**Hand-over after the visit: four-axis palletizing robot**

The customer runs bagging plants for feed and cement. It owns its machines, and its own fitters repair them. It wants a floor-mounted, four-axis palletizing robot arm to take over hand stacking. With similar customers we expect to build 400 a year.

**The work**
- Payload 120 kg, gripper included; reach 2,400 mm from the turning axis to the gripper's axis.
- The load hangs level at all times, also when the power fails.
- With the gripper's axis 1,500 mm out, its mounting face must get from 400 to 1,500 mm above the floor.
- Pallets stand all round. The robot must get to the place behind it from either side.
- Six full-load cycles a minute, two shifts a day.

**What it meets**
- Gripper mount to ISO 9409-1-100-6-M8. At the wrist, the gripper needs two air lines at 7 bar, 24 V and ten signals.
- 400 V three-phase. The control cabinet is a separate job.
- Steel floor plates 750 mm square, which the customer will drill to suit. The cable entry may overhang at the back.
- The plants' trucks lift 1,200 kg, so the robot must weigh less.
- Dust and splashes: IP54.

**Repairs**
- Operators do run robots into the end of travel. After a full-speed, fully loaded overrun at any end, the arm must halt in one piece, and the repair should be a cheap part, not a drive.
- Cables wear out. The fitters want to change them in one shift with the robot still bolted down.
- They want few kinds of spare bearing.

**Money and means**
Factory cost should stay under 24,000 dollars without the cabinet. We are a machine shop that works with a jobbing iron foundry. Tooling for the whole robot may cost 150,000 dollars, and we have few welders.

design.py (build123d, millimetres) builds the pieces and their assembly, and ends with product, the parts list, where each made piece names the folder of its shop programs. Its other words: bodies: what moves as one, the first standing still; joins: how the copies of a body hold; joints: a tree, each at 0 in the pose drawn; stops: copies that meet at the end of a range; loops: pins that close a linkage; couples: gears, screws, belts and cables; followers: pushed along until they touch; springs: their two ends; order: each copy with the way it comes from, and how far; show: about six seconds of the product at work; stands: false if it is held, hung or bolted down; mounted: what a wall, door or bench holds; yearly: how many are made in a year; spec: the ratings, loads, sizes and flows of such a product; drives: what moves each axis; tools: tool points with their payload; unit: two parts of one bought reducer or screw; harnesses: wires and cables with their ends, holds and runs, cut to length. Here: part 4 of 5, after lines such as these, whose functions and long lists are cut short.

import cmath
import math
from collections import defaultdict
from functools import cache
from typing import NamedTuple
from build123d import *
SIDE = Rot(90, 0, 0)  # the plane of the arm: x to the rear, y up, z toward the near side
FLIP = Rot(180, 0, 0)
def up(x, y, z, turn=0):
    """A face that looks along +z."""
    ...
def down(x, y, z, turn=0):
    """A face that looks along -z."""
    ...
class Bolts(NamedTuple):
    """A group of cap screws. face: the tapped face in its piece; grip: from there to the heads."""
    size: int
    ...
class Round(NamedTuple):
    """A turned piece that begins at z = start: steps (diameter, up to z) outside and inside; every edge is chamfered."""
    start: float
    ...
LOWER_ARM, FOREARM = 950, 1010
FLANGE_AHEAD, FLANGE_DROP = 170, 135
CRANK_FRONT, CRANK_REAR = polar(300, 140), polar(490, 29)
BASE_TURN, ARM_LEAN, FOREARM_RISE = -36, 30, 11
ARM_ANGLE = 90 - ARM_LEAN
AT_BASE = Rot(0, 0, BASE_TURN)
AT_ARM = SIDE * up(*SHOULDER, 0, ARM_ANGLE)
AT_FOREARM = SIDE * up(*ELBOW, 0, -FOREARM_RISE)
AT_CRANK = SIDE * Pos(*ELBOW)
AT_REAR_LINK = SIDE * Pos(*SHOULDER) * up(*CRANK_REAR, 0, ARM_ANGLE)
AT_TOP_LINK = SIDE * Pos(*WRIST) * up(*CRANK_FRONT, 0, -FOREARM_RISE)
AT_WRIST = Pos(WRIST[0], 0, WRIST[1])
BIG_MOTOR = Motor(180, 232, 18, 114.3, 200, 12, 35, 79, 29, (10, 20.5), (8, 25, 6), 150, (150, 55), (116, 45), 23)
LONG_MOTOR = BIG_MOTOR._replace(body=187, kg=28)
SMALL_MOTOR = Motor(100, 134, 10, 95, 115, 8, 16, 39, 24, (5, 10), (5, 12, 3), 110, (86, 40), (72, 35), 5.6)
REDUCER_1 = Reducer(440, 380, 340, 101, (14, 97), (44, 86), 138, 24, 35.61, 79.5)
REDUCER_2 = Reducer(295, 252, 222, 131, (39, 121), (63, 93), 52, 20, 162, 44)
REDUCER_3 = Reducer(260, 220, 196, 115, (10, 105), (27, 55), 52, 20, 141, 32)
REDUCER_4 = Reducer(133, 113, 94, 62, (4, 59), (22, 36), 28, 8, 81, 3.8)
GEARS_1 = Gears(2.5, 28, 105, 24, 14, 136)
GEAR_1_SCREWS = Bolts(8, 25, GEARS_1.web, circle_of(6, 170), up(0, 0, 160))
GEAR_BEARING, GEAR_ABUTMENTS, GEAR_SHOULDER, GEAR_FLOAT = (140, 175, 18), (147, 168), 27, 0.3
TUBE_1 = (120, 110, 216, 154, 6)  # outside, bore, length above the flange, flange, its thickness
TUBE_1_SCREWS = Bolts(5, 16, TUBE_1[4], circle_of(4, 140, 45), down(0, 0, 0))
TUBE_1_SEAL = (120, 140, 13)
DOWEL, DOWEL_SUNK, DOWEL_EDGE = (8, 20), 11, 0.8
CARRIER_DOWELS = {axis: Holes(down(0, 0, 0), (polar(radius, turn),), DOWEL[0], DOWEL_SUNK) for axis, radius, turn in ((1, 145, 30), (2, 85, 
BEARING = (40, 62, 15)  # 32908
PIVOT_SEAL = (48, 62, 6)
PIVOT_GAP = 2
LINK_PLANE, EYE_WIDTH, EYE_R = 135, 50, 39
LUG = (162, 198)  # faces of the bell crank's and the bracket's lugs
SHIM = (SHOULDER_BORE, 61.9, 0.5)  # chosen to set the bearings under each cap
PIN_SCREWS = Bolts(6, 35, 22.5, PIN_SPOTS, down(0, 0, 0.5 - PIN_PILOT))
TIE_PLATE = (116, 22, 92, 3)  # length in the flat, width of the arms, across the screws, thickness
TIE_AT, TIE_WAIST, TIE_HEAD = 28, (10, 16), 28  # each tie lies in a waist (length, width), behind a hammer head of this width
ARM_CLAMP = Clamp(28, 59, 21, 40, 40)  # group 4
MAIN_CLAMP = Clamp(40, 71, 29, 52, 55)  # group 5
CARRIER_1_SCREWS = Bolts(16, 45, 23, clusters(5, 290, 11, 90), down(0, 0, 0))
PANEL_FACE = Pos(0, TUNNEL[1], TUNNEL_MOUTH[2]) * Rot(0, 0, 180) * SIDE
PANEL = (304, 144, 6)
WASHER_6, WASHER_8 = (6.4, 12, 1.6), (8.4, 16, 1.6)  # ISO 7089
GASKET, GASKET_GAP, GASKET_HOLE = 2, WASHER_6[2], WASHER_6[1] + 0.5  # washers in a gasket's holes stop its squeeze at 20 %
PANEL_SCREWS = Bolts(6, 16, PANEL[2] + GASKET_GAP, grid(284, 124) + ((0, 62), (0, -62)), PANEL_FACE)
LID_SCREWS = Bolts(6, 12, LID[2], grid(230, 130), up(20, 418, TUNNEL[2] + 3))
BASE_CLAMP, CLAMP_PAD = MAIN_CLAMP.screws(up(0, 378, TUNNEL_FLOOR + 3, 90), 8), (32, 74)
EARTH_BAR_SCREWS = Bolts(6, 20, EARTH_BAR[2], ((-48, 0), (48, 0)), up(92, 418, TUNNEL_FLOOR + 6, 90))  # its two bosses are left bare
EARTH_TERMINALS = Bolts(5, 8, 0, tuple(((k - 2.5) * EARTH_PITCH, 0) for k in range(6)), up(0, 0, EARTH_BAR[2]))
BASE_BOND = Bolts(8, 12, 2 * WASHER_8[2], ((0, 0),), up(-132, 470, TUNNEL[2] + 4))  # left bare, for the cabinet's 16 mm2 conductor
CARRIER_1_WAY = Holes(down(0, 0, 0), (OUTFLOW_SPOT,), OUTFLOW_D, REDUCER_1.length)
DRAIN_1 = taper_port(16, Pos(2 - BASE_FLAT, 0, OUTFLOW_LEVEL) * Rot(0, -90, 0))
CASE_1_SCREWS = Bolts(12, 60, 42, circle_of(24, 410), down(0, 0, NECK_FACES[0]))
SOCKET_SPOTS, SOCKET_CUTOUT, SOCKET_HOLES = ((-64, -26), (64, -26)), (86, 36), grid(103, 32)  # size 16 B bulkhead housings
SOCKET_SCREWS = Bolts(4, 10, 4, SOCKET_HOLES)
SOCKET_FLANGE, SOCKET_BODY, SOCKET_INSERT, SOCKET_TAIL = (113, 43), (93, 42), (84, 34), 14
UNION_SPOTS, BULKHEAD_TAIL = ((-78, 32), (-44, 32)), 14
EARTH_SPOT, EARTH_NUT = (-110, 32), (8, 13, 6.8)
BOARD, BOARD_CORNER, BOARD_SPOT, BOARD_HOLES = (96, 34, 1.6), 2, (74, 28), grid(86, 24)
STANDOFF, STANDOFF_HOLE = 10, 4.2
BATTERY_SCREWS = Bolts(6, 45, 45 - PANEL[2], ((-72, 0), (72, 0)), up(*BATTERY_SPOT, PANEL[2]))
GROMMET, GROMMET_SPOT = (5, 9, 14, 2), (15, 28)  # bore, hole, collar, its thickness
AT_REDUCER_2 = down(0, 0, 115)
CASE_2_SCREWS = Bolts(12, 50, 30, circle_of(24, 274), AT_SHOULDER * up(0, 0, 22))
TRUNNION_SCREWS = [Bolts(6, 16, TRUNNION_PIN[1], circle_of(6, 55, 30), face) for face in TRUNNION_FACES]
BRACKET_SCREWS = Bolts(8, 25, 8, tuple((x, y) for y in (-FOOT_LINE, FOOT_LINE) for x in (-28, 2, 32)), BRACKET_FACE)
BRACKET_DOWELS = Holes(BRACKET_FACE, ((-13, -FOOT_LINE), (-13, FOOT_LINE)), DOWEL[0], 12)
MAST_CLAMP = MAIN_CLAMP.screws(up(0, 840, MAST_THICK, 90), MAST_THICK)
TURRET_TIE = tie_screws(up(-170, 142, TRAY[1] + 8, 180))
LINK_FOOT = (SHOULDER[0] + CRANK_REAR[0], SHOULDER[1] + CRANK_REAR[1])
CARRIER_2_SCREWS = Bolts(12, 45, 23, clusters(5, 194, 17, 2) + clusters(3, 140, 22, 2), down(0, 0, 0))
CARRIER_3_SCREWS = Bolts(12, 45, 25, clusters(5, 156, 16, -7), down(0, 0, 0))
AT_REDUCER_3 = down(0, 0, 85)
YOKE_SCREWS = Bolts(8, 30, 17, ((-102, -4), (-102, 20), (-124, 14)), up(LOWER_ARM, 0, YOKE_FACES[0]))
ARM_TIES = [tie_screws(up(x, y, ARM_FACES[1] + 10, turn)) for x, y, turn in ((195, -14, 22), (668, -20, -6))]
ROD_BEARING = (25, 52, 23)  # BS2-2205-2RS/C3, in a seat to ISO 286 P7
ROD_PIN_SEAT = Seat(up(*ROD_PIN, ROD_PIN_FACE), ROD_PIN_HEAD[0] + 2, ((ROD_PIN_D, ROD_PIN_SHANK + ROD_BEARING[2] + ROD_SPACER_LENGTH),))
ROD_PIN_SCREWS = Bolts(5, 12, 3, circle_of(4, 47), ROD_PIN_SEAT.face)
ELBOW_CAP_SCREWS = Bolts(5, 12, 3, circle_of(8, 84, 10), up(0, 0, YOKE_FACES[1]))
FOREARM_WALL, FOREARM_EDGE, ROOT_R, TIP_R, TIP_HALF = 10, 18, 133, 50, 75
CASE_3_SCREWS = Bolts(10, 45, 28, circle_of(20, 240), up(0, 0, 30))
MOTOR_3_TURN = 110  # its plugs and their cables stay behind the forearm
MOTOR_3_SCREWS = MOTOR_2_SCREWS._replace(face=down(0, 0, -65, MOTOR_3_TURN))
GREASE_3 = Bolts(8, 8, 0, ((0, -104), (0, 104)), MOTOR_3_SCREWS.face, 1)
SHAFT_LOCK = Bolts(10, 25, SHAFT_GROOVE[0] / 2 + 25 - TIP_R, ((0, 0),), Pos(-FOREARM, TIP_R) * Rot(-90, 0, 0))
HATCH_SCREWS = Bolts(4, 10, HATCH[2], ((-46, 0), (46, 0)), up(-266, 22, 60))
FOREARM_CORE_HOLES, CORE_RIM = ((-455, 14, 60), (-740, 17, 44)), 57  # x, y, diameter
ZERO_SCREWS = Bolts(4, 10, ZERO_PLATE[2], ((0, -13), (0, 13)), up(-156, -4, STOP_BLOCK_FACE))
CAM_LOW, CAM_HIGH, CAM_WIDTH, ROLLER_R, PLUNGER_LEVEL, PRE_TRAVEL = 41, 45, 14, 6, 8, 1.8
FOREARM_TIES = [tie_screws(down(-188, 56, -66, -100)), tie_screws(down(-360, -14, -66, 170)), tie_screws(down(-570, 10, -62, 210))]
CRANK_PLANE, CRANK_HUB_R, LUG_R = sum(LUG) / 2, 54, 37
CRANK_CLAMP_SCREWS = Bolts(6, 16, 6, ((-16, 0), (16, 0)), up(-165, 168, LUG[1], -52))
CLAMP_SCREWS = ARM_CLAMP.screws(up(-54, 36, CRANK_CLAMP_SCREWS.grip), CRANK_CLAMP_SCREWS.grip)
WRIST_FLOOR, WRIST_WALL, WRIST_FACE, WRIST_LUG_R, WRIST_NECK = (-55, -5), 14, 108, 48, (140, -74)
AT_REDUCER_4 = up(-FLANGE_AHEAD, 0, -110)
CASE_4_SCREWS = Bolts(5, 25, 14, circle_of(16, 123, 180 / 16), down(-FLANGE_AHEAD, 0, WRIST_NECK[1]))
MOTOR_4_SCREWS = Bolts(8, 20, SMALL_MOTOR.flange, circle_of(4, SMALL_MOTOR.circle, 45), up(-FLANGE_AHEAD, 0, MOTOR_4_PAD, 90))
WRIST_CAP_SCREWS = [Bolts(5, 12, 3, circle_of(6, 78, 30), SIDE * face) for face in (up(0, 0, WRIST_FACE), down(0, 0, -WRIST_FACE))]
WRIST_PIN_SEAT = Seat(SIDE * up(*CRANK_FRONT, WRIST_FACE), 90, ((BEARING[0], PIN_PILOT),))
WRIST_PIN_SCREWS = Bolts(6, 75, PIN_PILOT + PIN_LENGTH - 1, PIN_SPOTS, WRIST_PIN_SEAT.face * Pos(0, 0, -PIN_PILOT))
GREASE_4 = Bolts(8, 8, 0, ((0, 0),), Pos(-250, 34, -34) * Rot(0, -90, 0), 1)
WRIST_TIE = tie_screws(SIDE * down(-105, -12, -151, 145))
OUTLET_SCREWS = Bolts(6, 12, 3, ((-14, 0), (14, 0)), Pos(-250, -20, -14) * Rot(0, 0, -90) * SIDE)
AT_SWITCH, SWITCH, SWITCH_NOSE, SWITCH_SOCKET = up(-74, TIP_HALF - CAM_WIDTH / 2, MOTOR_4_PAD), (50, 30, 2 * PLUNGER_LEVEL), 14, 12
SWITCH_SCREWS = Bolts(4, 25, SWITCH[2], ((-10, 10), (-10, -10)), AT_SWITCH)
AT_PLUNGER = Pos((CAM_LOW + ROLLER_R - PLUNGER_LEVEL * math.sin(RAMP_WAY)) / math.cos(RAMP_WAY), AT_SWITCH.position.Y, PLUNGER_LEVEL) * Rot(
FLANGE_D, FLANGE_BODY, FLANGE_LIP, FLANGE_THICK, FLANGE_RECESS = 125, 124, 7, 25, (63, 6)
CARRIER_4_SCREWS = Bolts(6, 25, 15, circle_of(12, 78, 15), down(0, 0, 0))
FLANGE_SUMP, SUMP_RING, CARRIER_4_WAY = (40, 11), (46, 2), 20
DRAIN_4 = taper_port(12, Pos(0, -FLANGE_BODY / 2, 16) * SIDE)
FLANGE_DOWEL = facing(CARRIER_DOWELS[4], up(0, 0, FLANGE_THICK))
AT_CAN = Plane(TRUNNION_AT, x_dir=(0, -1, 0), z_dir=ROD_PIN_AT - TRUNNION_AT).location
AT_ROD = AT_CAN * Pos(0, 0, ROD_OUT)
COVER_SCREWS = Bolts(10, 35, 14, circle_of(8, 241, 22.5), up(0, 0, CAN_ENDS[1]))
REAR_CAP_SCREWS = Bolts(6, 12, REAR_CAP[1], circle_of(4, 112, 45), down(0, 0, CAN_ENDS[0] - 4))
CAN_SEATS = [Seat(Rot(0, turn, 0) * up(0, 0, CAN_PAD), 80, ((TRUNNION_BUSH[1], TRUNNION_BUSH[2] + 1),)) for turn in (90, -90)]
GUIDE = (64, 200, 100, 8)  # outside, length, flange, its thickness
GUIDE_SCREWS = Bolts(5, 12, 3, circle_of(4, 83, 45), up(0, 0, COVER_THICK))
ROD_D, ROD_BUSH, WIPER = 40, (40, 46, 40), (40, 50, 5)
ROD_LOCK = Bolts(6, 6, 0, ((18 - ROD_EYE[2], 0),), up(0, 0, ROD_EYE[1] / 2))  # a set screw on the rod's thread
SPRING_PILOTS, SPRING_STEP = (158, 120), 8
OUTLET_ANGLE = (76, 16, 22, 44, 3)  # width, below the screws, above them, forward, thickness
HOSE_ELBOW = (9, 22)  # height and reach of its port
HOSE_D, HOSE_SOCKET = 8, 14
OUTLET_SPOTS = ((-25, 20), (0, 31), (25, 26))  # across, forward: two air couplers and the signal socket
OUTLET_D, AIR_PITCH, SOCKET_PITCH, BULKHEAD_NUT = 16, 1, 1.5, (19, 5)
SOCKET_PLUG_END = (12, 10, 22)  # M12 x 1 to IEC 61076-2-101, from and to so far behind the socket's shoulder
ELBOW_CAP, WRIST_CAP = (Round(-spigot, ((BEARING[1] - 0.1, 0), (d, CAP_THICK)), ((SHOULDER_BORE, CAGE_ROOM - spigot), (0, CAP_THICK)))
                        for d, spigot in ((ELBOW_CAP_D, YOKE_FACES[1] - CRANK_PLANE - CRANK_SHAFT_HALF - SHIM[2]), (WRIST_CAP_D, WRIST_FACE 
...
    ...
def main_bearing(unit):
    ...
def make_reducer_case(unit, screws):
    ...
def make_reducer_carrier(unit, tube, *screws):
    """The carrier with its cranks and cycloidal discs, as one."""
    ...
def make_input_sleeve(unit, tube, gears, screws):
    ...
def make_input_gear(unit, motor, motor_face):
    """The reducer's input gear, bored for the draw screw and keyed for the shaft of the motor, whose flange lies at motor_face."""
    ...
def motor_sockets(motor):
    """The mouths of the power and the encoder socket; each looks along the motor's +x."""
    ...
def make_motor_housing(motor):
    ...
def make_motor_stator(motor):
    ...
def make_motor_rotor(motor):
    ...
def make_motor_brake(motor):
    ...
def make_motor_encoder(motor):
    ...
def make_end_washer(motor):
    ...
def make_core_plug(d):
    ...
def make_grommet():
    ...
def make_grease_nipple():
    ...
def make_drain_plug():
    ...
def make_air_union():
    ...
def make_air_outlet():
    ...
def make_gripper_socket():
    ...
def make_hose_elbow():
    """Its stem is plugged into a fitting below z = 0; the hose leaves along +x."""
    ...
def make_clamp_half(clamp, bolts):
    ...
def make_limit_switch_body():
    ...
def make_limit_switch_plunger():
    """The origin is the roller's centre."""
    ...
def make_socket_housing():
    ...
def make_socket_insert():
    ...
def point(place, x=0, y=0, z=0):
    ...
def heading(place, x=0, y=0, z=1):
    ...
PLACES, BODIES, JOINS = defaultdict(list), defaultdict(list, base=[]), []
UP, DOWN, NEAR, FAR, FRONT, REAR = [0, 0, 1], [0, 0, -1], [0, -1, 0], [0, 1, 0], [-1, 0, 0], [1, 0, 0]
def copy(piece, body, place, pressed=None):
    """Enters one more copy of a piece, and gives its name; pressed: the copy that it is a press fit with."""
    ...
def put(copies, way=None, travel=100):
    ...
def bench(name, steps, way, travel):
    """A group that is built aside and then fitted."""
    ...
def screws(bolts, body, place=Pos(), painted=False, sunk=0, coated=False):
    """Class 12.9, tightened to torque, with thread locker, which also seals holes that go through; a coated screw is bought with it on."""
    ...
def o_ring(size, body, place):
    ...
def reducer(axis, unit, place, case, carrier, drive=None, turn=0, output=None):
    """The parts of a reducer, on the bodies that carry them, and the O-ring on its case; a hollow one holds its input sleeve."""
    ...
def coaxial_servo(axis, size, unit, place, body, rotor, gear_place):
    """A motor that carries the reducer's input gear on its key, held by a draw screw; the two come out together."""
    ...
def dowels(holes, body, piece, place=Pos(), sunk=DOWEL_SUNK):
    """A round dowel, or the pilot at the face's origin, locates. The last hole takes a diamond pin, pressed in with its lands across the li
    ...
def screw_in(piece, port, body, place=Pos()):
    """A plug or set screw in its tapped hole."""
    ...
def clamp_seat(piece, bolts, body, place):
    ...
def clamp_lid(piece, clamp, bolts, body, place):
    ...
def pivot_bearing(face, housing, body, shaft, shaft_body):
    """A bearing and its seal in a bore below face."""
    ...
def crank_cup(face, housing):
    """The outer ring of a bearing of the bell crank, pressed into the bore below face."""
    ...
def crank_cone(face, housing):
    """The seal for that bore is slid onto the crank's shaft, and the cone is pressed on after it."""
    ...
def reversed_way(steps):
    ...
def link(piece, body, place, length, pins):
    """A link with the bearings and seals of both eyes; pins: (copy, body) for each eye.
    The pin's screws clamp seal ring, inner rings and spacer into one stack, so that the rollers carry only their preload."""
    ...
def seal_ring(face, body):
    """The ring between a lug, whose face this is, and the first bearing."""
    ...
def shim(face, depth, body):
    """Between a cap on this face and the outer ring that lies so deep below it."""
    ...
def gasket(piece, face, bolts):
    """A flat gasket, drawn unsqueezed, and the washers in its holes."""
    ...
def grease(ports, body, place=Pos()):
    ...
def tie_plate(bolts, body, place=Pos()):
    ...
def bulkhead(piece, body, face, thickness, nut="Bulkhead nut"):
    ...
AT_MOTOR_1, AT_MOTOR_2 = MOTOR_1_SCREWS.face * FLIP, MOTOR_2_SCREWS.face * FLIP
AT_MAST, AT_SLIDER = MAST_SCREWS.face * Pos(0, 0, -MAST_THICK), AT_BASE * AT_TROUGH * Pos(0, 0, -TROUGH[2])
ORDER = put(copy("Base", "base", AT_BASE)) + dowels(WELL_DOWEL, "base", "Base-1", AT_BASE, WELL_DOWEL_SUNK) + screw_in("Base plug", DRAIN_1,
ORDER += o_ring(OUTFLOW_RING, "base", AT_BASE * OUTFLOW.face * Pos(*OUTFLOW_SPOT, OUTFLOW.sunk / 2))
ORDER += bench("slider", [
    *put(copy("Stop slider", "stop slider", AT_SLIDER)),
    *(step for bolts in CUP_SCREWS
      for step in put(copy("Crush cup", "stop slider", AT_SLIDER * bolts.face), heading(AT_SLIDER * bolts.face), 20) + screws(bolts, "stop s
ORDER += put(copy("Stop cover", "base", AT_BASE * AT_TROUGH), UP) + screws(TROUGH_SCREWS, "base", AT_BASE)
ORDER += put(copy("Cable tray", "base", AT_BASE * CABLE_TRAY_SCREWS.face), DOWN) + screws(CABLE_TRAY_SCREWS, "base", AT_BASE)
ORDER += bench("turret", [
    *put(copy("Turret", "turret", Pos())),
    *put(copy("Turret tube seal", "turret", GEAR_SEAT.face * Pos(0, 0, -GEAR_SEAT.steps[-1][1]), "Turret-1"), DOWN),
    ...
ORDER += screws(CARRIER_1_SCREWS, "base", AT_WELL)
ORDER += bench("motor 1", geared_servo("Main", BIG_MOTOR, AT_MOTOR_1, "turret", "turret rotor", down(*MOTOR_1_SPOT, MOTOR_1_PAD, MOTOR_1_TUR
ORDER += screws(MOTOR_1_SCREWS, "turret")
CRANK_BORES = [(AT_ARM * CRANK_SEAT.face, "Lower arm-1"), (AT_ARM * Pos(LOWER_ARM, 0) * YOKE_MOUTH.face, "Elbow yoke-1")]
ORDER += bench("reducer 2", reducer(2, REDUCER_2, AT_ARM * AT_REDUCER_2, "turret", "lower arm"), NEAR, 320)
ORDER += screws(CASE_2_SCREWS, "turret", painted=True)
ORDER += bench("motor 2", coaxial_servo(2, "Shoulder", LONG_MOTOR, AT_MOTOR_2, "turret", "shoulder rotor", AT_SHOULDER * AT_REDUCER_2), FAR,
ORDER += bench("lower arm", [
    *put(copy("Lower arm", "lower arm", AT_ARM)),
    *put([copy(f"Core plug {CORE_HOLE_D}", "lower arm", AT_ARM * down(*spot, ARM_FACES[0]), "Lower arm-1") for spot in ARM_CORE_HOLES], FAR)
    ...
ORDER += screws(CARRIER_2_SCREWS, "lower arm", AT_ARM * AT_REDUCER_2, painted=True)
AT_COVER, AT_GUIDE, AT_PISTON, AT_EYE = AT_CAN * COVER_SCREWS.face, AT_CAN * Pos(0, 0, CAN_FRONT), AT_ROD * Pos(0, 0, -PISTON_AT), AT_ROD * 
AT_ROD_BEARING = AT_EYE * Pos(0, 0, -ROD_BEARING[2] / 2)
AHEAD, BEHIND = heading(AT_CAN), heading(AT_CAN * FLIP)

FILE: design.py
ORDER += bench("balancer", [
    *put(copy("Guide tube", "can", AT_GUIDE)),
    *put(copy("Rod bush", "can", AT_GUIDE * Pos(0, 0, GUIDE[3] - WIPER[2] - ROD_BUSH[2]), "Guide tube-1"), AHEAD),
    *put(copy("Rod bush", "can", AT_GUIDE * Pos(0, 0, -GUIDE[1]), "Guide tube-1"), BEHIND),
    *put(copy("Rod wiper", "can", AT_GUIDE * Pos(0, 0, GUIDE[3] - WIPER[2]), "Guide tube-1"), AHEAD),
    *put(copy("Front cover", "can", AT_COVER), BEHIND, 220),
    *screws(GUIDE_SCREWS, "can", AT_COVER),
    *put(copy("Balancer rod", "rod", AT_ROD), AHEAD, 420),
    *put(copy("Rod eye", "rod", AT_EYE), AHEAD, 40),
    *screw_in("Set screw", ROD_LOCK, "rod", AT_EYE),
    *put([copy("Rod bearing outer ring", "rod", AT_ROD_BEARING, "Rod eye-1"), copy("Rod bearing inner ring", "lower arm", AT_ROD_BEARING)], heading(AT_EYE)),
    *put(copy("Inner spring", "can", AT_PISTON * Pos(0, 0, SPRING_STEP)), BEHIND, 340),
    *put(copy("Outer spring", "can", AT_PISTON), BEHIND, 340),
    *put(copy("Piston", "rod", AT_PISTON), BEHIND),
    *put(copy("Piston nut", "rod", AT_ROD * down(0, 0, NUT_AT)), BEHIND, 50),
    *put(copy("Balancer can", "can", AT_CAN), BEHIND, 400),
    *screws(COVER_SCREWS, "can", AT_CAN),
    *put(copy("Rear cap", "can", AT_CAN * REAR_CAP_SCREWS.face), BEHIND), *screws(REAR_CAP_SCREWS, "can", AT_CAN),
    *(step for seat in CAN_SEATS for step in put(copy("Trunnion bush", "can", AT_CAN * seat.face, "Balancer can-1"), heading(AT_CAN * seat.face)))], BEHIND, 620)
for bolts in TRUNNION_SCREWS:
    ORDER += put(copy("Trunnion pin", "turret", bolts.face), heading(bolts.face), 60) + screws(bolts, "turret")

ORDER += put(copy("Rod pin", "lower arm", AT_ARM * ROD_PIN_SEAT.face), NEAR, 150) + screws(ROD_PIN_SCREWS, "lower arm", AT_ARM)
ORDER += dowels(BRACKET_DOWELS, "turret", "Turret-1")
ORDER += put(copy("Link bracket", "turret", SIDE), UP) + screws(BRACKET_SCREWS, "turret", painted=True)

# Axis 3
AT_HEAD, AT_MOTOR_3 = AT_ARM * Pos(LOWER_ARM, 0), AT_FOREARM * MOTOR_3_SCREWS.face * FLIP
ORDER += bench("forearm", [
    *put(copy("Forearm", "forearm", AT_FOREARM)),
    *bench("reducer 3", reducer(3, REDUCER_3, AT_FOREARM * AT_REDUCER_3, "forearm", "lower arm", output=AT_HEAD * AT_REDUCER_3), NEAR, 120),
    *screws(CASE_3_SCREWS, "forearm", AT_FOREARM, painted=True), *grease(GREASE_3, "forearm", AT_FOREARM),
    *(step for bolts in FOREARM_TIES for step in tie_plate(bolts, "forearm", AT_FOREARM)),
    *bench("motor 3", coaxial_servo(3, "Main", BIG_MOTOR, AT_MOTOR_3, "forearm", "elbow rotor", AT_FOREARM * AT_REDUCER_3 * Rot(0, 0, -MOTOR_3_TURN)), FAR, 160),
    *screws(MOTOR_3_SCREWS, "forearm", AT_FOREARM),
    *put([copy(f"Core plug {d}", "forearm", AT_FOREARM * down(x, y, -CORE_RIM), "Forearm-1") for x, y, d in FOREARM_CORE_HOLES], FAR),
    *put(copy("Forearm hatch", "forearm", AT_FOREARM * HATCH_SCREWS.face), NEAR), *screws(HATCH_SCREWS, "forearm", AT_FOREARM, painted=True),
    *put(copy("Zero plate", "forearm", AT_FOREARM * ZERO_SCREWS.face), NEAR), *screws(ZERO_SCREWS, "forearm", AT_FOREARM)], FAR, 120)
ORDER += screws(CARRIER_3_SCREWS, "lower arm", AT_HEAD * AT_REDUCER_3, painted=True)

# Bell crank and its yoke. Both cones are pressed on at the bench, with the shaft's other end on the anvil, so that no press loads the rollers.
# A slotted fitting plate in each gap beside the hub pushes the seal into its bore as crank and yoke go home, and is then drawn out
ORDER += bench("crank", [
    *put(copy("Bell crank", "crank", AT_CRANK)),
    *put(copy("Crank shaft", "crank", AT_CRANK * Pos(0, 0, CRANK_PLANE), "Bell crank-1"), NEAR),
    *put(seal_ring(AT_CRANK * down(0, 0, LUG[0]), "crank"), FAR),
    *(step for bore in CRANK_BORES for step in crank_cone(*bore)),
    *put(copy("Clamp plate", "crank", AT_CRANK * CRANK_CLAMP_SCREWS.face), NEAR), *screws(CRANK_CLAMP_SCREWS, "crank", AT_CRANK)], NEAR, 120)
ORDER += put(copy("Elbow yoke", "lower arm", AT_HEAD), NEAR) + screws(YOKE_SCREWS, "lower arm", AT_ARM, painted=True)
ORDER += crank_cup(*CRANK_BORES[1])
ORDER += shim(AT_HEAD * ELBOW_CAP_SCREWS.face, SHIM[2] - ELBOW_CAP.start, "lower arm")
ORDER += put(copy("Elbow cap", "lower arm", AT_HEAD * ELBOW_CAP_SCREWS.face), NEAR) + screws(ELBOW_CAP_SCREWS, "lower arm", AT_HEAD, painted=True)

# Wrist with axis 4
AT_OUTPUT, AT_MOTOR_4, AT_OUTLETS = AT_WRIST * AT_REDUCER_4, AT_WRIST * MOTOR_4_SCREWS.face * FLIP, AT_WRIST * OUTLET_SCREWS.face
AT_FLANGE = AT_WRIST * Pos(-FLANGE_AHEAD, 0, -FLANGE_DROP)
OUTLETS = [AT_OUTLETS * Pos(x, OUTLET_ANGLE[2] - OUTLET_ANGLE[4], z) * SIDE for x, z in OUTLET_SPOTS]
ELBOWS = [face * down(0, 0, -BULKHEAD_TAIL, turn) for face, turn in zip(OUTLETS, (180, 170))]
ORDER += bench("wrist", [
    *put(copy("Wrist housing", "wrist", AT_WRIST)),
    *bench("reducer 4", reducer(4, REDUCER_4, AT_OUTPUT, "wrist", "flange"), DOWN, 100),
    *screws(CASE_4_SCREWS, "wrist", AT_WRIST),
    *bench("flange", [*put(copy("Tool flange", "flange", AT_FLANGE)), *dowels(FLANGE_DOWEL, "flange", "Tool flange-1", AT_FLANGE), *screw_in("Flange plug", DRAIN_4, "flange", AT_FLANGE),
                      *o_ring(SUMP_RING, "flange", AT_FLANGE * Pos(0, 0, (SUMP_RING_SEAT + FLANGE_THICK) / 2))], DOWN, 60),
    *screws(CARRIER_4_SCREWS, "flange", AT_OUTPUT), *grease(GREASE_4, "wrist", AT_WRIST), *tie_plate(WRIST_TIE, "wrist", AT_WRIST),
    *bench("motor 4", coaxial_servo(4, "Wrist", SMALL_MOTOR, AT_MOTOR_4, "wrist", "wrist rotor", AT_OUTPUT * Rot(0, 0, 90)), UP, 340),
    *screws(MOTOR_4_SCREWS, "wrist", AT_WRIST),
    *put([copy("Limit switch body", "wrist", AT_WRIST * AT_SWITCH), copy("Limit switch plunger", "plunger", AT_WRIST * AT_PLUNGER)], UP, 250), *screws(SWITCH_SCREWS, "wrist", AT_WRIST),
    *put(copy("Outlet angle", "wrist", AT_OUTLETS), heading(AT_OUTLETS)), *screws(OUTLET_SCREWS, "wrist", AT_WRIST),
    *(step for face in OUTLETS[:2] for step in bulkhead("Air outlet", "wrist", face, OUTLET_ANGLE[4])),
    *bulkhead("Gripper socket", "wrist", OUTLETS[2], OUTLET_ANGLE[4], "Socket nut"),
    *put([copy("Hose elbow", "wrist", place, f"Air outlet-{k}") for k, place in enumerate(ELBOWS, 1)], UP, 30)], FRONT, 150)
ORDER += put(copy("Wrist shaft", "forearm", AT_WRIST * SIDE), NEAR, 220) + screw_in("Shaft set screw", SHAFT_LOCK, "forearm", AT_FOREARM)
ORDER += put(seal_ring(AT_WRIST * SIDE * down(0, 0, -TIP_HALF), "forearm"), FAR, 50)
for bolts in WRIST_CAP_SCREWS:
    inside = AT_WRIST * bolts.face * down(0, 0, TIP_HALF + PIVOT_GAP - WRIST_FACE)
    ORDER += reversed_way(sum(pivot_bearing(inside, "Wrist housing-1", "wrist", "Wrist shaft-1", "forearm")[::-1], []))
    ORDER += shim(AT_WRIST * bolts.face, SHIM[2] - WRIST_CAP.start, "wrist")
    ORDER += put(copy("Wrist cap", "wrist", AT_WRIST * bolts.face), heading(bolts.face)) + screws(bolts, "wrist", AT_WRIST, painted=True)

# The two levelling links
LINK_PINS = [(SIDE * down(*LINK_FOOT, LUG[0]), "turret"), (AT_CRANK * down(*CRANK_REAR, LUG[0]), "crank"), (AT_CRANK * down(*CRANK_FRONT, LUG[0]), "crank")]
AT_WRIST_PIN = AT_WRIST * WRIST_PIN_SEAT.face
ORDER += bench("rear link", [
    *link("Rear link", "rear link", AT_REAR_LINK * Pos(0, 0, LINK_PLANE), LOWER_ARM, [("Link pin-1", "turret"), ("Link pin-2", "crank")]),
    *put([seal_ring(*pin) for pin in LINK_PINS[:2]], NEAR)], UP, 150)
ORDER += bench("top link", [
    *link("Top link", "top link", AT_TOP_LINK * Pos(0, 0, LINK_PLANE), FOREARM, [("Wrist link pin-1", "wrist"), ("Link pin-3", "crank")]),
    *put(seal_ring(AT_WRIST_PIN, "wrist"), FAR), *put(seal_ring(*LINK_PINS[2]), NEAR)], UP, 150)
for place, body in LINK_PINS:
    ORDER += put(copy("Link pin", body, place), FAR, 80) + screws(PIN_SCREWS, body, place, painted=True)
ORDER += put(copy("Wrist link pin", "wrist", AT_WRIST_PIN), NEAR) + screws(WRIST_PIN_SCREWS, "wrist", AT_WRIST, painted=True)

AT_BAR = AT_BASE * EARTH_BAR_SCREWS.face
ORDER += put(copy("Earth bar", "base", AT_BAR), UP, 150) + screws(EARTH_BAR_SCREWS, "base", AT_BASE)
ORDER += put([copy("Terminal screw", "base", AT_BAR * EARTH_TERMINALS.face * Pos(*spot)) for spot in EARTH_TERMINALS.spots], UP, 150)

# The clamps in the base, on the mast and on the bell crank close over the harness
CLAMPS = {"base": ("Main clamp half", MAIN_CLAMP, BASE_CLAMP, AT_BASE), "turret": ("Main clamp half", MAIN_CLAMP, MAST_CLAMP, AT_MAST),
          "crank": ("Cable clamp half", ARM_CLAMP, CLAMP_SCREWS, AT_CRANK * CRANK_CLAMP_SCREWS.face)}
ORDER += [step for body, (piece, _, bolts, place) in CLAMPS.items() for step in clamp_seat(piece, bolts, body, place)]
ORDER += [step for body, (piece, clamp, bolts, place) in CLAMPS.items() for step in clamp_lid(piece, clamp, bolts, body, place)]
# the cabinet's bonding conductor goes between the two washers
ORDER += [step for z in (0, WASHER_8[2]) for step in put(copy("Earth washer", "base", AT_BASE * BASE_BOND.face * Pos(0, 0, z)), UP, 20)]
ORDER += screw_in("Bonding screw", BASE_BOND, "base", AT_BASE)

# The connector plate is wired before it is screwed on
AT_PANEL = AT_BASE * PANEL_FACE * Pos(0, 0, GASKET_GAP)
SOCKETS, UNIONS = ([AT_PANEL * Pos(*spot, PANEL[2]) for spot in spots] for spots in (SOCKET_SPOTS, UNION_SPOTS))
AT_BOARD, AT_EARTH = AT_PANEL * up(*BOARD_SPOT, STANDOFF), AT_PANEL * down(*EARTH_SPOT, 0)
OUTSIDE, INSIDE = heading(AT_PANEL), heading(AT_EARTH)
ORDER += gasket("Plate gasket", AT_BASE * PANEL_FACE, PANEL_SCREWS)
ORDER += bench("connector plate", [
    *put(copy("Connector plate", "base", AT_PANEL)),
    *put([copy("Standoff", "base", AT_BOARD * Pos(*spot, -STANDOFF), "Connector plate-1") for spot in BOARD_HOLES], INSIDE),
    *put(copy("Grommet", "base", AT_PANEL * Pos(*GROMMET_SPOT)), OUTSIDE, 20),
    *(step for name, place in zip(("Power socket", "Socket"), SOCKETS)
      for step in put([copy(f"{name} housing", "base", place), copy(f"{name} insert", "base", place)], OUTSIDE) + screws(SOCKET_SCREWS, "base", place)),
    *(step for face in UNIONS for step in bulkhead("Air union", "base", face, PANEL[2])),
    *put(copy("Earth screw", "base", AT_EARTH), INSIDE, 40), *put(copy("Earth nut", "base", AT_PANEL * Pos(*EARTH_SPOT, PANEL[2])), OUTSIDE, 30),
    *put(copy("Battery board", "base", AT_BOARD), OUTSIDE), *screws(Bolts(3, 6, BOARD[2], BOARD_HOLES), "base", AT_BOARD)], OUTSIDE, 80)
ORDER += screws(PANEL_SCREWS, "base", AT_BASE)
# To change the harness, the lid comes off, clamp and earth rings are undone from above, and it is drawn out with the connector plate
ORDER += put(copy("Tunnel lid", "base", AT_BASE * LID_SCREWS.face), UP, 30) + screws(LID_SCREWS, "base", AT_BASE)
# The cell is changed from outside, under this cover, while the cabinet feeds the encoders
ORDER += gasket("Battery gasket", AT_PANEL * BATTERY_SCREWS.face, BATTERY_SCREWS)
ORDER += put(copy("Battery cover", "base", AT_PANEL * BATTERY_SCREWS.face * Pos(0, 0, GASKET_GAP)), OUTSIDE) + screws(BATTERY_SCREWS, "base", AT_PANEL)

# ---------------------------------------------------------------- harness

# The cabinet is left out. It holds every source, driver and fuse, and its stop button cuts the drives and lets the brakes fall in:
#   400 V three-phase, one servo amplifier an axis, which also guards its motor against overload: power socket (40 A contacts), screened motor leads
#     axis 1 16 A (40 peak) on 4 mm2, axis 2 17.2 A (40 peak) on 6 mm2, axis 3 12.2 A (30 peak) on 4 mm2, all with M40 plugs; axis 4 4 A (10 peak) on 1 mm2
#   24 V, 1 A for each brake, from the amplifiers' brake outputs: power socket, brake cables
#   5 V, 0.15 A for each encoder, with its data pair and the motor's thermistor: signal socket, encoder cables
#   24 V, 1 A and ten signals for the gripper: signal socket, gripper cable
#   24 V, 0.1 A in each of the stop circuit's two channels, through the wrist's limit switch: signal socket, overrun cable
# In the base, the battery board gives the encoders 3.6 V, 0.3 mA, so that they keep their turns; its resistor limits a short to 36 mA.
# The power socket's one PE contact, which makes first and breaks last, feeds the earth bar on the base's casting. Each earth has a screw
# of its own there: the socket's, the connector plate's, and one for each motor's PE contact, which bonds the casting that carries the motor.
# No cable is over 7.4 mm across, so that all bear the twist of axis 1: the large motors have a screened single core for each phase.

BUNDLE, MAIN_BUNDLE, WRIST_BUNDLE = ARM_CLAMP.bore, MAIN_CLAMP.bore, 22  # diameters
AXIS_AMPS = (16, 17.2, 12.2, 4)  # at each joint's rated torque
MOTOR_LEADS = (4, 6, 4, 1)  # mm2 of phases and earth
SLEEVE = "grey sleeve"


def ties(name, number, face, bundle):
    """The two ties on a plate, in the harness's direction."""
    return {f"{name} {side}": {"tie": f"Tie plate-{number}", "at": point(face, x, 0, TIE_PLATE[3] + bundle / 2 + 0.5), "along": heading(face, 1, 0, 0)}
            for side, x in (("in", -TIE_AT), ("out", TIE_AT))}


def clamped(body, half):
    piece, clamp, bolts, place = CLAMPS[body]
    return {"by": f"{piece}-{half}", "at": point(place * bolts.face, z=clamp.height), "along": heading(place * bolts.face, 1, 0, 0)}


def plug(on, by, face, exit=None, **more):
    return {"on": on, "by": by, "at": point(face), "out": heading(face), **({"exit": exit} if exit else {}), **more}


ENDS = {name: plug(f"{piece} housing-1", f"heavy-duty {pins}", place * down(0, 0, -SOCKET_TAIL), drawn=f"{piece} insert-1", amps=amps, mm2=mm2, keyed="coding pins", fitted_in_place=True)
        for place, (name, piece, pins, amps, mm2) in zip(SOCKETS, (("power", "Power socket", 21, 40, 6), ("signal", "Socket", 72, 10, 2.5)))}
ENDS["battery"] = {"board": "Battery board-1", "ref": "J1", "fitted_in_place": True}
ENDS["earth"] = {"on": "Earth screw-1", "by": "ring M8", "at": point(AT_EARTH), "out": heading(AT_EARTH, 0, 1, 0), "row": INSIDE}
for k, spot in enumerate(EARTH_TERMINALS.spots, 1):
    ENDS[f"bar{k}"] = {"on": f"Terminal screw-{k}", "by": "ring M5", "at": point(AT_BAR * EARTH_TERMINALS.face, *spot), "out": heading(AT_BAR, 0, 1, 0), "row": UP}
ENDS["overrun"] = plug("Limit switch body-1", "M12 4", AT_WRIST * AT_SWITCH * Pos(-SWITCH[0] - SWITCH_SOCKET, 0, PLUNGER_LEVEL) * Rot(0, -90, 0), UP)
ENDS["gripper"] = plug("Gripper socket-1", "M12 12", OUTLETS[2] * down(0, 0, -SOCKET_PLUG_END[2]), FAR)
CABLES = [{"kind": "12x0.25 robot cable", "from": "signal", "to": "gripper", "cores": [
    [net, str(33 + k), str(1 + k), colour, 1 if k < 2 else 0.1] for k, (net, colour) in enumerate(zip(
        ["TOOL_24V", "TOOL_0V", *(f"TOOL_IO{n}" for n in range(1, 11))], "brown blue white green pink yellow black grey red violet grey-pink red-blue".split()))]}]
CABLES += [{"kind": "4x0.25 robot cable", "from": "signal", "to": "overrun", "cores": [
    [net, str(45 + k), str(1 + k), colour, 0.1] for k, (net, colour) in enumerate(zip(("STOP_A", "STOP_A_BACK", "STOP_B", "STOP_B_BACK"), ("brown", "white", "blue", "black")))]}]
WIRES = [["PE", "power.PE", "bar1.1", "6 mm2 green-yellow flex"], ["PE", "earth.1", "bar2.1", "6 mm2 green-yellow flex"]]
for k in (1, 2):
    ENDS[f"union{k}"] = plug(f"Air union-{k}", "fitting", UNIONS[k - 1] * down(0, 0, 1 - BULKHEAD_TAIL))
    ENDS[f"outlet{k}"] = plug(f"Hose elbow-{k}", "fitting", ELBOWS[k - 1] * Pos(HOSE_ELBOW[1], 0, HOSE_ELBOW[0]) * Rot(0, 90, 0))
    CABLES.append({"kind": "black PU hose 8x5", "d": HOSE_D, "finish": "black rubber", "from": f"union{k}", "to": f"outlet{k}"})
for axis, size, number, unit, place, exits in ((1, "Main", 1, BIG_MOTOR, AT_MOTOR_1, (FRONT, FRONT)), (2, "Shoulder", 1, LONG_MOTOR, AT_MOTOR_2, (FAR, FAR)),
                                               (3, "Main", 2, BIG_MOTOR, AT_MOTOR_3, [heading(AT_MOTOR_3, 0, 1, 0)] * 2), (4, "Wrist", 1, SMALL_MOTOR, AT_MOTOR_4, (UP, REAR))):
    kinds = ("M17 6", "M12 8") if unit is SMALL_MOTOR else ("M40 6", "M17 8")
    amps, mm2 = AXIS_AMPS[axis - 1], MOTOR_LEADS[axis - 1]
    for name, part, kind, mouth, way in zip(("motor", "encoder"), ("housing", "encoder"), kinds, motor_sockets(unit), exits):
        ENDS[f"{name}{axis}"] = plug(f"{size} motor {part}-{number}", kind, place * mouth, way, keyed="cut to reach only its own motor")
    # net, contact of the power socket, contact of the motor's plug as it is marked, colour, amps
    phases = [(phase, 3 * axis - 2 + k, phase, colour, amps) for k, (phase, colour) in enumerate(zip("UVW", ("brown", "black", "grey")))]
    leads = [(f"3x{mm2} screened", phases)] if unit is SMALL_MOTOR else [(f"1x{mm2} screened", [phase]) for phase in phases]
    leads += [("2x0.5", [("BRAKE", 11 + 2 * axis, "+", "red", 1), ("BRAKE_0V", 12 + 2 * axis, "-", "blue", 1)])]
    signal = zip(("5V", "0V", "DATA_P", "DATA_N", "PTC_A", "PTC_B", "BAT", "BAT_0V"), ("red", "blue", "green", "yellow", "grey", "pink", "brown", "white"), (0.15, 0.15, *[0.01] * 6))
    CABLES += [{"kind": f"{kind} robot cable 600 V", "from": "power", "to": f"motor{axis}",
                "cores": [[f"M{axis}_{net}", str(first), second, colour, load] for net, first, second, colour, load in cores]} for kind, cores in leads]
    CABLES += [{"kind": "8x0.25 screened robot cable", "from": "signal", "to": f"encoder{axis}",
                "cores": [[f"E{axis}_{net}", str(8 * axis - 8 + k), str(k), colour, load] for k, (net, colour, load) in enumerate(signal, 1)]}]
    WIRES += [["PE", f"bar{axis + 2}.1", f"motor{axis}.PE", f"{mm2} mm2 green-yellow flex 600 V"],
              [f"VBAT>E{axis}_BAT", f"battery.{2 * axis - 1}", f"signal.{8 * axis - 1}", "AWG24 red", 0.01],
              [f"GND>E{axis}_BAT_0V", f"battery.{2 * axis}", f"signal.{8 * axis}", "AWG24 black", 0.01]]

HARNESSES = [{
    "name": "Arm harness", "after": "Cable clamp half-1", "ends": ENDS, "wires": WIRES, "cables": CABLES,
    "holds": {
        "grommet": {"by": "Grommet-1", "at": point(AT_PANEL, *GROMMET_SPOT, PANEL[2] / 2), "along": OUTSIDE},
        "base": clamped("base", 1),
        "mast": clamped("turret", 2),
        **ties("turret", 1, TURRET_TIE.face, MAIN_BUNDLE),
        **ties("arm foot", 2, AT_ARM * ARM_TIES[0].face, BUNDLE),
        **ties("arm head", 3, AT_ARM * ARM_TIES[1].face, BUNDLE),
        "crank": clamped("crank", 1),
        **ties("forearm root", 4, AT_FOREARM * FOREARM_TIES[0].face, BUNDLE),
        **ties("forearm", 5, AT_FOREARM * FOREARM_TIES[1].face, WRIST_BUNDLE),
        **ties("forearm tip", 6, AT_FOREARM * FOREARM_TIES[2].face, WRIST_BUNDLE),
        **ties("wrist", 7, AT_WRIST * WRIST_TIE.face, WRIST_BUNDLE)},
    "runs": [
        # their slack lets the connector plate be drawn off
        {"cover": "braid", "via": ["power", 193, point(AT_BASE, 35, 455, 105), "base"]}, {"cover": "braid", "via": ["signal", 193, point(AT_BASE, -60, 445, 75), "base"]},
        ["union1", 210, point(AT_BASE, 60, 440, 125), "base"], ["union2", 205, point(AT_BASE, -15, 450, 120), "base"],
        ["power", 215, point(AT_BASE, 85, 450, 100), point(AT_BASE, 58, 392, 85), "bar1"], ["earth", 210, point(AT_BASE, 105, 450, 105), point(AT_BASE, 60, 405, 85), "bar2"],
        *([f"bar{k}", length, "base"] for k, length in enumerate((105, 110, 120, 130), 3)),

        {"cover": "shrink", "via": ["signal", 135, point(AT_PANEL, 35, 5, -55), "grommet", 105, point(AT_PANEL, 22, 24, 32), point(AT_PANEL, 70, 18, 42), "battery"]},
        # Up axis 1, loose in a sleeve, and clamped with the turret at mid-range. The 750 mm from the liner's foot to the mast's clamp
        # twist by 247 degrees a metre each way at most; the thickest cable bears 270, the motor leads 287 and more
        {"cover": "sleeve", "via": ["base", 1170, point(AT_BASE, 0, 245, 46), point(AT_BASE, 0, 90, 42), point(AT_BASE, 0, 20, 72), [-5, -5, 140], [-18, -5, 300], [-66, -8, 530],
                                    [-42, 0, 700], "mast", 880, [16, 28, 920], [52, 97, 942], [52, 175, 862], [-20, 188, 723], [-90, 158, 587], [-70, 142, 430], "turret in",
                                    2 * TIE_AT, "turret out"]},
        {"cover": "braid", "via": ["turret out", 505, [-280, 215, 345], [-220, 320, 380], [-100, 340, 450], "motor1"]},
        ["turret out", 520, [-262, 200, 350], [-200, 270, 400], [-90, 268, 545], "encoder1"],
        {"cover": "braid", "via": ["turret out", 560, [-280, 210, 360], [-215, 345, 440], [-140, 330, 555], "motor2"]},
        ["turret out", 495, [-260, 205, 355], [-215, 365, 440], [-200, 395, 540], "encoder2"],
        # round the front of the shoulder, and up the lower arm
        {"cover": SLEEVE, "via": ["turret out", 845, [-305, 90, 320], [-320, 20, 300], [-320, -90, 290], [-305, -200, 290], [-265, -255, 340], [-235, -260, 430], [-230, -255, 545],
                                  [-215, -250, 670], "arm foot in", 2 * TIE_AT, "arm foot out", 424, "arm head in", 2 * TIE_AT, "arm head out"]},
        # round the elbow cap to the bell crank, then over the top link to the far side
        {"cover": SLEEVE, "via": ["arm head out", 628, [95, -245, 1210], [180, -255, 1300], [220, -260, 1385], [190, -250, 1480], [100, -235, 1550], "crank",
                                  782, [-20, -200, 1690], [-10, -140, 1755], [15, -50, 1780], [45, 60, 1750], [70, 110, 1660], "forearm root in", 2 * TIE_AT, "forearm root out"]},
        {"cover": "braid", "via": ["forearm root out", 505, point(AT_FOREARM, -230, -70, -130), point(AT_FOREARM, -260, -10, -210), point(AT_FOREARM, -200, 90, -200), "motor3"]},
        ["forearm root out", 380, point(AT_FOREARM, -195, -35, -160), point(AT_FOREARM, -150, 35, -275), "encoder3"],
        {"cover": SLEEVE, "via": ["forearm root out", 189, point(AT_FOREARM, -260, -45, -82), "forearm in", 2 * TIE_AT, "forearm out", 167, "forearm tip in", 2 * TIE_AT, "forearm tip out",
                                  562, [-550, 95, 1500], [-635, 120, 1490], [-700, 145, 1500], [-800, 165, 1520], "wrist in", 2 * TIE_AT, "wrist out"]},
        {"cover": "braid", "via": ["wrist out", 350, point(AT_WRIST, -165, 190, 80), point(AT_WRIST, -140, 185, 150), point(AT_WRIST, -150, 135, 180), "motor4"]},
        ["wrist out", 320, point(AT_WRIST, -175, 175, 75), point(AT_WRIST, -125, 165, 150), point(AT_WRIST, -95, 115, 168), "encoder4"],
        ["wrist out", 205, point(AT_WRIST, -165, 145, 60), point(AT_WRIST, -145, 100, 70), "overrun"],
        ["wrist out", 238, point(AT_WRIST, -215, 140, 30), point(AT_WRIST, -262, 70, 27), "outlet1"],
        ["wrist out", 278, point(AT_WRIST, -222, 146, 30), point(AT_WRIST, -280, 60, 27), "outlet2"],
        ["wrist out", 302, point(AT_WRIST, -215, 135, 50), point(AT_WRIST, -266, 50, 55), "gripper"]]}]

if __name__ == "__main__":
    def copies(piece, shape):
        return [place * shape for place in PLACES[piece]]

    assembly = Compound(children=[
        *copies("Base", make_base()),  # Base
        *copies("Neck ring", make_neck_ring()),  # Neck ring
        *copies("Turret", make_turret()),  # Turret
        *copies("Link bracket", make_link_bracket()),  # Link bracket
        *copies("Lower arm", make_lower_arm()),  # Lower arm
        *copies("Forearm", make_forearm()),  # Forearm
        *copies("Bell crank", make_bell_crank()),  # Bell crank
        *copies("Rear link", make_rear_link()),  # Rear link
        *copies("Top link", make_top_link()),  # Top link
        *copies("Wrist housing", make_wrist_housing()),  # Wrist housing
        *copies("Balancer can", make_balancer_can()),  # Balancer can
        *copies("Elbow yoke", make_elbow_yoke()),  # Elbow yoke
        *copies("Elbow cap", make_elbow_cap()),  # Elbow cap
        *copies("Wrist cap", make_wrist_cap()),  # Wrist cap
        *copies("Front cover", make_front_cover()),  # Front cover
        *copies("Link pin", make_link_pin()),  # Link pin
        *copies("Wrist link pin", make_wrist_link_pin()),  # Wrist link pin
        *copies("Crank shaft", make_crank_shaft()),  # Crank shaft
        *copies("Wrist shaft", make_wrist_shaft()),  # Wrist shaft
        *copies("Seal ring", make_seal_ring()),  # Seal ring
        *copies("Bearing spacer", make_bearing_spacer()),  # Bearing spacer
        *copies("Trunnion pin", make_trunnion_pin()),  # Trunnion pin
        *copies("Rod pin", make_rod_pin()),  # Rod pin
        *copies("Tool flange", make_tool_flange()),  # Tool flange
        *copies("Guide tube", make_guide_tube()),  # Guide tube
        *copies("Piston", make_piston()),  # Piston
        *copies("Rod eye", make_rod_eye()),  # Rod eye
        *copies("Turret tube", make_turret_tube()),  # Turret tube
        *copies("Cable liner", make_cable_liner()),  # Cable liner
        *copies("Cable mast", make_cable_mast()),  # Cable mast
        *copies("Stop slider", make_stop_slider()),  # Stop slider
        *copies("Stop cover", make_stop_cover()),  # Stop cover
        *copies("Rod spacer", make_rod_spacer()),  # Rod spacer
        *copies("Balancer rod", make_balancer_rod()),  # Balancer rod
        *copies("Turret pinion", make_turret_pinion()),  # Turret pinion
        *copies("Turret gear", make_turret_gear()),  # Turret gear
        *copies("Outer spring", make_outer_spring()),  # Outer spring
        *copies("Inner spring", make_inner_spring()),  # Inner spring
        *copies("Forearm hatch", make_forearm_hatch()),  # Forearm hatch
        *copies("Rear cap", make_rear_cap()),  # Rear cap
        *copies("Tie plate", make_tie_plate()),  # Tie plate
        *copies("Clamp plate", make_clamp_plate()),  # Clamp plate
        *copies("Outlet angle", make_outlet_angle()),  # Outlet angle
        *copies("Zero plate", make_zero_plate()),  # Zero plate
        *copies("Cable tray", make_cable_tray()),  # Cable tray
        *copies("Connector plate", make_connector_plate()),  # Connector plate
        *copies("Battery cover", make_battery_cover()),  # Battery cover
        *copies("Plate gasket", make_plate_gasket()),  # Plate gasket
        *copies("Battery gasket", make_battery_gasket()),  # Battery gasket
        *copies("Battery board", make_battery_board()),  # Battery board
        *copies("Tunnel lid", make_tunnel_lid()),  # Tunnel lid
        *copies("Crush cup", make_crush_cup()),  # Crush cup
        *copies("Earth bar", make_earth_bar()),  # Earth bar
        *copies("Arm cup", make_arm_cup()),  # Arm cup
        *copies("Horn cup", make_horn_cup()),  # Horn cup
        *copies("Fold cup", make_fold_cup()),  # Fold cup
        *copies("Stop anvil", make_stop_anvil()),  # Stop anvil
        *copies("Main motor housing", make_motor_housing(BIG_MOTOR)),  # Main motor housing
        *copies("Main motor stator", make_motor_stator(BIG_MOTOR)),  # Main motor stator
        *copies("Main motor rotor", make_motor_rotor(BIG_MOTOR)),  # Main motor rotor
        *copies("Main motor brake", make_motor_brake(BIG_MOTOR)),  # Main motor brake
        *copies("Main motor encoder", make_motor_encoder(BIG_MOTOR)),  # Main motor encoder
        *copies("Shoulder motor housing", make_motor_housing(LONG_MOTOR)),  # Shoulder motor housing
        *copies("Shoulder motor stator", make_motor_stator(LONG_MOTOR)),  # Shoulder motor stator
        *copies("Shoulder motor rotor", make_motor_rotor(LONG_MOTOR)),  # Shoulder motor rotor
        *copies("Shoulder motor brake", make_motor_brake(LONG_MOTOR)),  # Shoulder motor brake
        *copies("Shoulder motor encoder", make_motor_encoder(LONG_MOTOR)),  # Shoulder motor encoder
        *copies("Wrist motor housing", make_motor_housing(SMALL_MOTOR)),  # Wrist motor housing
        *copies("Wrist motor stator", make_motor_stator(SMALL_MOTOR)),  # Wrist motor stator
        *copies("Wrist motor rotor", make_motor_rotor(SMALL_MOTOR)),  # Wrist motor rotor
        *copies("Wrist motor brake", make_motor_brake(SMALL_MOTOR)),  # Wrist motor brake
        *copies("Wrist motor encoder", make_motor_encoder(SMALL_MOTOR)),  # Wrist motor encoder
        *copies("Reducer 1 case", make_reducer_case(REDUCER_1, CASE_1_SCREWS)),  # Reducer 1 case
        *copies("Reducer 1 carrier", make_reducer_carrier(REDUCER_1, TUBE_1[0], CARRIER_1_SCREWS, TUBE_1_SCREWS, CARRIER_DOWELS[1], CARRIER_1_WAY)),  # Reducer 1 carrier
        *copies("Reducer 1 input", make_input_sleeve(REDUCER_1, TUBE_1[0], GEARS_1, GEAR_1_SCREWS)),  # Reducer 1 input
        *copies("Reducer 1 outer ring", make_race(*main_bearing(REDUCER_1), False)),  # Reducer 1 outer ring
        *copies("Reducer 1 inner ring", make_race(*main_bearing(REDUCER_1), True)),  # Reducer 1 inner ring
        *copies("Reducer 2 case", make_reducer_case(REDUCER_2, CASE_2_SCREWS)),  # Reducer 2 case
        *copies("Reducer 2 carrier", make_reducer_carrier(REDUCER_2, 0, CARRIER_2_SCREWS, CARRIER_DOWELS[2])),  # Reducer 2 carrier
        *copies("Reducer 2 input", make_input_gear(REDUCER_2, LONG_MOTOR, math.dist(point(AT_MOTOR_2), point(AT_ARM * AT_REDUCER_2)))),  # Reducer 2 input
        *copies("Reducer 2 outer ring", make_race(*main_bearing(REDUCER_2), False)),  # Reducer 2 outer ring
        *copies("Reducer 2 inner ring", make_race(*main_bearing(REDUCER_2), True)),  # Reducer 2 inner ring
        *copies("Reducer 3 case", make_reducer_case(REDUCER_3, CASE_3_SCREWS)),  # Reducer 3 case
        *copies("Reducer 3 carrier", make_reducer_carrier(REDUCER_3, 0, CARRIER_3_SCREWS, CARRIER_DOWELS[3])),  # Reducer 3 carrier
        *copies("Reducer 3 input", make_input_gear(REDUCER_3, BIG_MOTOR, math.dist(point(AT_MOTOR_3), point(AT_HEAD * AT_REDUCER_3)))),  # Reducer 3 input
        *copies("Reducer 3 outer ring", make_race(*main_bearing(REDUCER_3), False)),  # Reducer 3 outer ring
        *copies("Reducer 3 inner ring", make_race(*main_bearing(REDUCER_3), True)),  # Reducer 3 inner ring
        *copies("Reducer 4 case", make_reducer_case(REDUCER_4, CASE_4_SCREWS)),  # Reducer 4 case
        *copies("Reducer 4 carrier", make_reducer_carrier(REDUCER_4, CARRIER_4_WAY, CARRIER_4_SCREWS, CARRIER_DOWELS[4])),  # Reducer 4 carrier
        *copies("Reducer 4 input", make_input_gear(REDUCER_4, SMALL_MOTOR, math.dist(point(AT_MOTOR_4), point(AT_OUTPUT)))),  # Reducer 4 input
        *copies("Reducer 4 outer ring", make_race(*main_bearing(REDUCER_4), False)),  # Reducer 4 outer ring
        *copies("Reducer 4 inner ring", make_race(*main_bearing(REDUCER_4), True)),  # Reducer 4 inner ring
        *copies("Bearing inner ring", make_race(*BEARING, True)),  # Bearing inner ring
        *copies("Bearing outer ring", make_race(*BEARING, False)),  # Bearing outer ring
        *copies("Rod bearing inner ring", make_race(*ROD_BEARING, True)),  # Rod bearing inner ring
        *copies("Rod bearing outer ring", make_race(*ROD_BEARING, False)),  # Rod bearing outer ring
        *copies("Gear bearing inner ring", make_ball_race(*GEAR_BEARING, True)),  # Gear bearing inner ring
        *copies("Gear bearing outer ring", make_ball_race(*GEAR_BEARING, False)),  # Gear bearing outer ring
        *copies("Limit switch body", make_limit_switch_body()),  # Limit switch body
        *copies("Limit switch plunger", make_limit_switch_plunger()),  # Limit switch plunger
        *copies("Shim", make_washer(*SHIM)),  # Shim
        *copies("Pivot seal", make_lip_seal(*PIVOT_SEAL)),  # Pivot seal
        *copies("Turret tube seal", make_lip_seal(*TUBE_1_SEAL)),  # Turret tube seal
        *copies("Rod wiper", make_lip_seal(*WIPER)),  # Rod wiper
        *copies("Rod bush", ring(ROD_BUSH[0], ROD_BUSH[1] + 0.04, 0, ROD_BUSH[2])),  # Rod bush
        *copies("Trunnion bush", make_trunnion_bush()),  # Trunnion bush
        *copies("Main end washer", make_end_washer(BIG_MOTOR)),  # Main end washer
        *copies("Core plug 76", make_core_plug(76)),  # Core plug 76
        *copies("Core plug 60", make_core_plug(60)),  # Core plug 60
        *copies("Core plug 44", make_core_plug(44)),  # Core plug 44
        *copies("Grommet", make_grommet()),  # Grommet
        *copies("Grease nipple", make_grease_nipple()),  # Grease nipple
        *copies("Drain plug", make_drain_plug()),  # Drain plug
        *copies("Base plug", make_set_screw(*DRAIN_1[:2])),  # Base plug
        *copies("Flange plug", make_set_screw(*DRAIN_4[:2])),  # Flange plug
        *copies("Cable clamp half", make_clamp_half(ARM_CLAMP, CLAMP_SCREWS)),  # Cable clamp half
        *copies("Main clamp half", make_clamp_half(MAIN_CLAMP, MAST_CLAMP)),  # Main clamp half
        *copies("Power socket housing", make_socket_housing()),  # Power socket housing
        *copies("Power socket insert", make_socket_insert()),  # Power socket insert
        *copies("Socket housing", make_socket_housing()),  # Socket housing
        *copies("Socket insert", make_socket_insert()),  # Socket insert
        *copies("Air union", make_air_union()),  # Air union
        *copies("Air outlet", make_air_outlet()),  # Air outlet
        *copies("Hose elbow", make_hose_elbow()),  # Hose elbow
        *copies("Gripper socket", make_gripper_socket()),  # Gripper socket
        *copies("Piston nut", make_nut(24, 36, 21.5, 7.2)),  # Piston nut
        *copies("Bulkhead nut", make_nut(OUTLET_D, *BULKHEAD_NUT)),  # Bulkhead nut
        *copies("Socket nut", make_nut(OUTLET_D, *BULKHEAD_NUT)),  # Socket nut
        *copies("Earth nut", make_nut(*EARTH_NUT)),  # Earth nut
        *copies("Standoff", ring(3, STANDOFF_HOLE, 0, STANDOFF)),  # Standoff
        *copies("Gasket washer", make_washer(*WASHER_6)),  # Gasket washer
        *copies("Earth washer", make_washer(*WASHER_8)),  # Earth washer
        *copies("Earth screw", make_screw(8, 16)),  # Earth screw
        *copies("Bonding screw", make_screw(8, 12)),  # Bonding screw
        *copies("Terminal screw", make_screw(*EARTH_TERMINALS[:2])),  # Terminal screw
        *copies("Set screw", make_set_screw(*ROD_LOCK[:2])),  # Set screw
        *copies("Shaft set screw", make_set_screw(*SHAFT_LOCK[:2])),  # Shaft set screw
        *copies("Dowel", round_piece(Round(0, (DOWEL,), edge=DOWEL_EDGE))),  # Dowel
        *copies("Diamond pin", make_diamond_pin()),  # Diamond pin
        *copies("O ring 375x3", make_o_ring(375, 3)),  # O ring 375x3
        *copies("O ring 355x3", make_o_ring(355, 3)),  # O ring 355x3
        *copies("O ring 12x2", make_o_ring(12, 2)),  # O ring 12x2
        *copies("O ring 117x2", make_o_ring(117, 2)),  # O ring 117x2
        *copies("O ring 111x2", make_o_ring(111, 2)),  # O ring 111x2
        *copies("O ring 247x3", make_o_ring(247, 3)),  # O ring 247x3
        *copies("O ring 215x3", make_o_ring(215, 3)),  # O ring 215x3
        *copies("O ring 108x3", make_o_ring(108, 3)),  # O ring 108x3
        *copies("O ring 46x2", make_o_ring(46, 2)),  # O ring 46x2
        *copies("O ring 92x2", make_o_ring(92, 2)),  # O ring 92x2
        *copies("Painted screw M4x10", make_screw(4, 10)),  # Painted screw M4x10
        *copies("Painted screw M5x12", make_screw(5, 12)),  # Painted screw M5x12
        *copies("Painted screw M6x35", make_screw(6, 35)),  # Painted screw M6x35
        *copies("Painted screw M6x75", make_screw(6, 75)),  # Painted screw M6x75
        *copies("Painted screw M8x25", make_screw(8, 25)),  # Painted screw M8x25
        *copies("Painted screw M8x30", make_screw(8, 30)),  # Painted screw M8x30
        *copies("Painted screw M10x45", make_screw(10, 45)),  # Painted screw M10x45
        *copies("Painted screw M12x45", make_screw(12, 45)),  # Painted screw M12x45
        *copies("Painted screw M12x50", make_screw(12, 50)),  # Painted screw M12x50
        *copies("Screw M3x6", make_screw(3, 6)),  # Screw M3x6
        *copies("Screw M4x10", make_screw(4, 10)),  # Screw M4x10
        *copies("Screw M4x25", make_screw(4, 25)),  # Screw M4x25
        *copies("Screw M5x12", make_screw(5, 12)),  # Screw M5x12
        *copies("Screw M5x16", make_screw(5, 16)),  # Screw M5x16
        *copies("Screw M5x25", make_screw(5, 25)),  # Screw M5x25
        *copies("Screw M6x12", make_screw(6, 12)),  # Screw M6x12
        *copies("Screw M6x16", make_screw(6, 16)),  # Screw M6x16
        *copies("Screw M6x20", make_screw(6, 20)),  # Screw M6x20
        *copies("Screw M6x25", make_screw(6, 25)),  # Screw M6x25
        *copies("Screw M6x40", make_screw(6, 40)),  # Screw M6x40
        *copies("Screw M6x45", make_screw(6, 45)),  # Screw M6x45
        *copies("Screw M6x55", make_screw(6, 55)),  # Screw M6x55
        *copies("Screw M8x20", make_screw(8, 20)),  # Screw M8x20
        *copies("Screw M8x20, thread lock", make_screw(8, 20)),  # Screw M8x20, thread lock
        *copies("Screw M8x25", make_screw(8, 25)),  # Screw M8x25
        *copies("Screw M10x35", make_screw(10, 35)),  # Screw M10x35
        *copies("Screw M12x35", make_screw(12, 35)),  # Screw M12x35
        *copies("Screw M12x40", make_screw(12, 40)),  # Screw M12x40
        *copies("Screw M12x60", make_screw(12, 60)),  # Screw M12x60
        *copies("Screw M16x45", make_screw(16, 45)),  # Screw M16x45
    ])


def hinge(name, on, moves, place, **more):
    return {"name": name, "type": "hinge", "on": on, "moves": moves, "at": point(place), "axis": heading(place), **more}


TURRET_POSE, ELBOW_POSE = -90 - BASE_TURN, ARM_ANGLE + FOREARM_RISE

product = {
    "name": "Four-axis palletizing robot, 120 kg, 2400 mm",
    "yearly": 400,
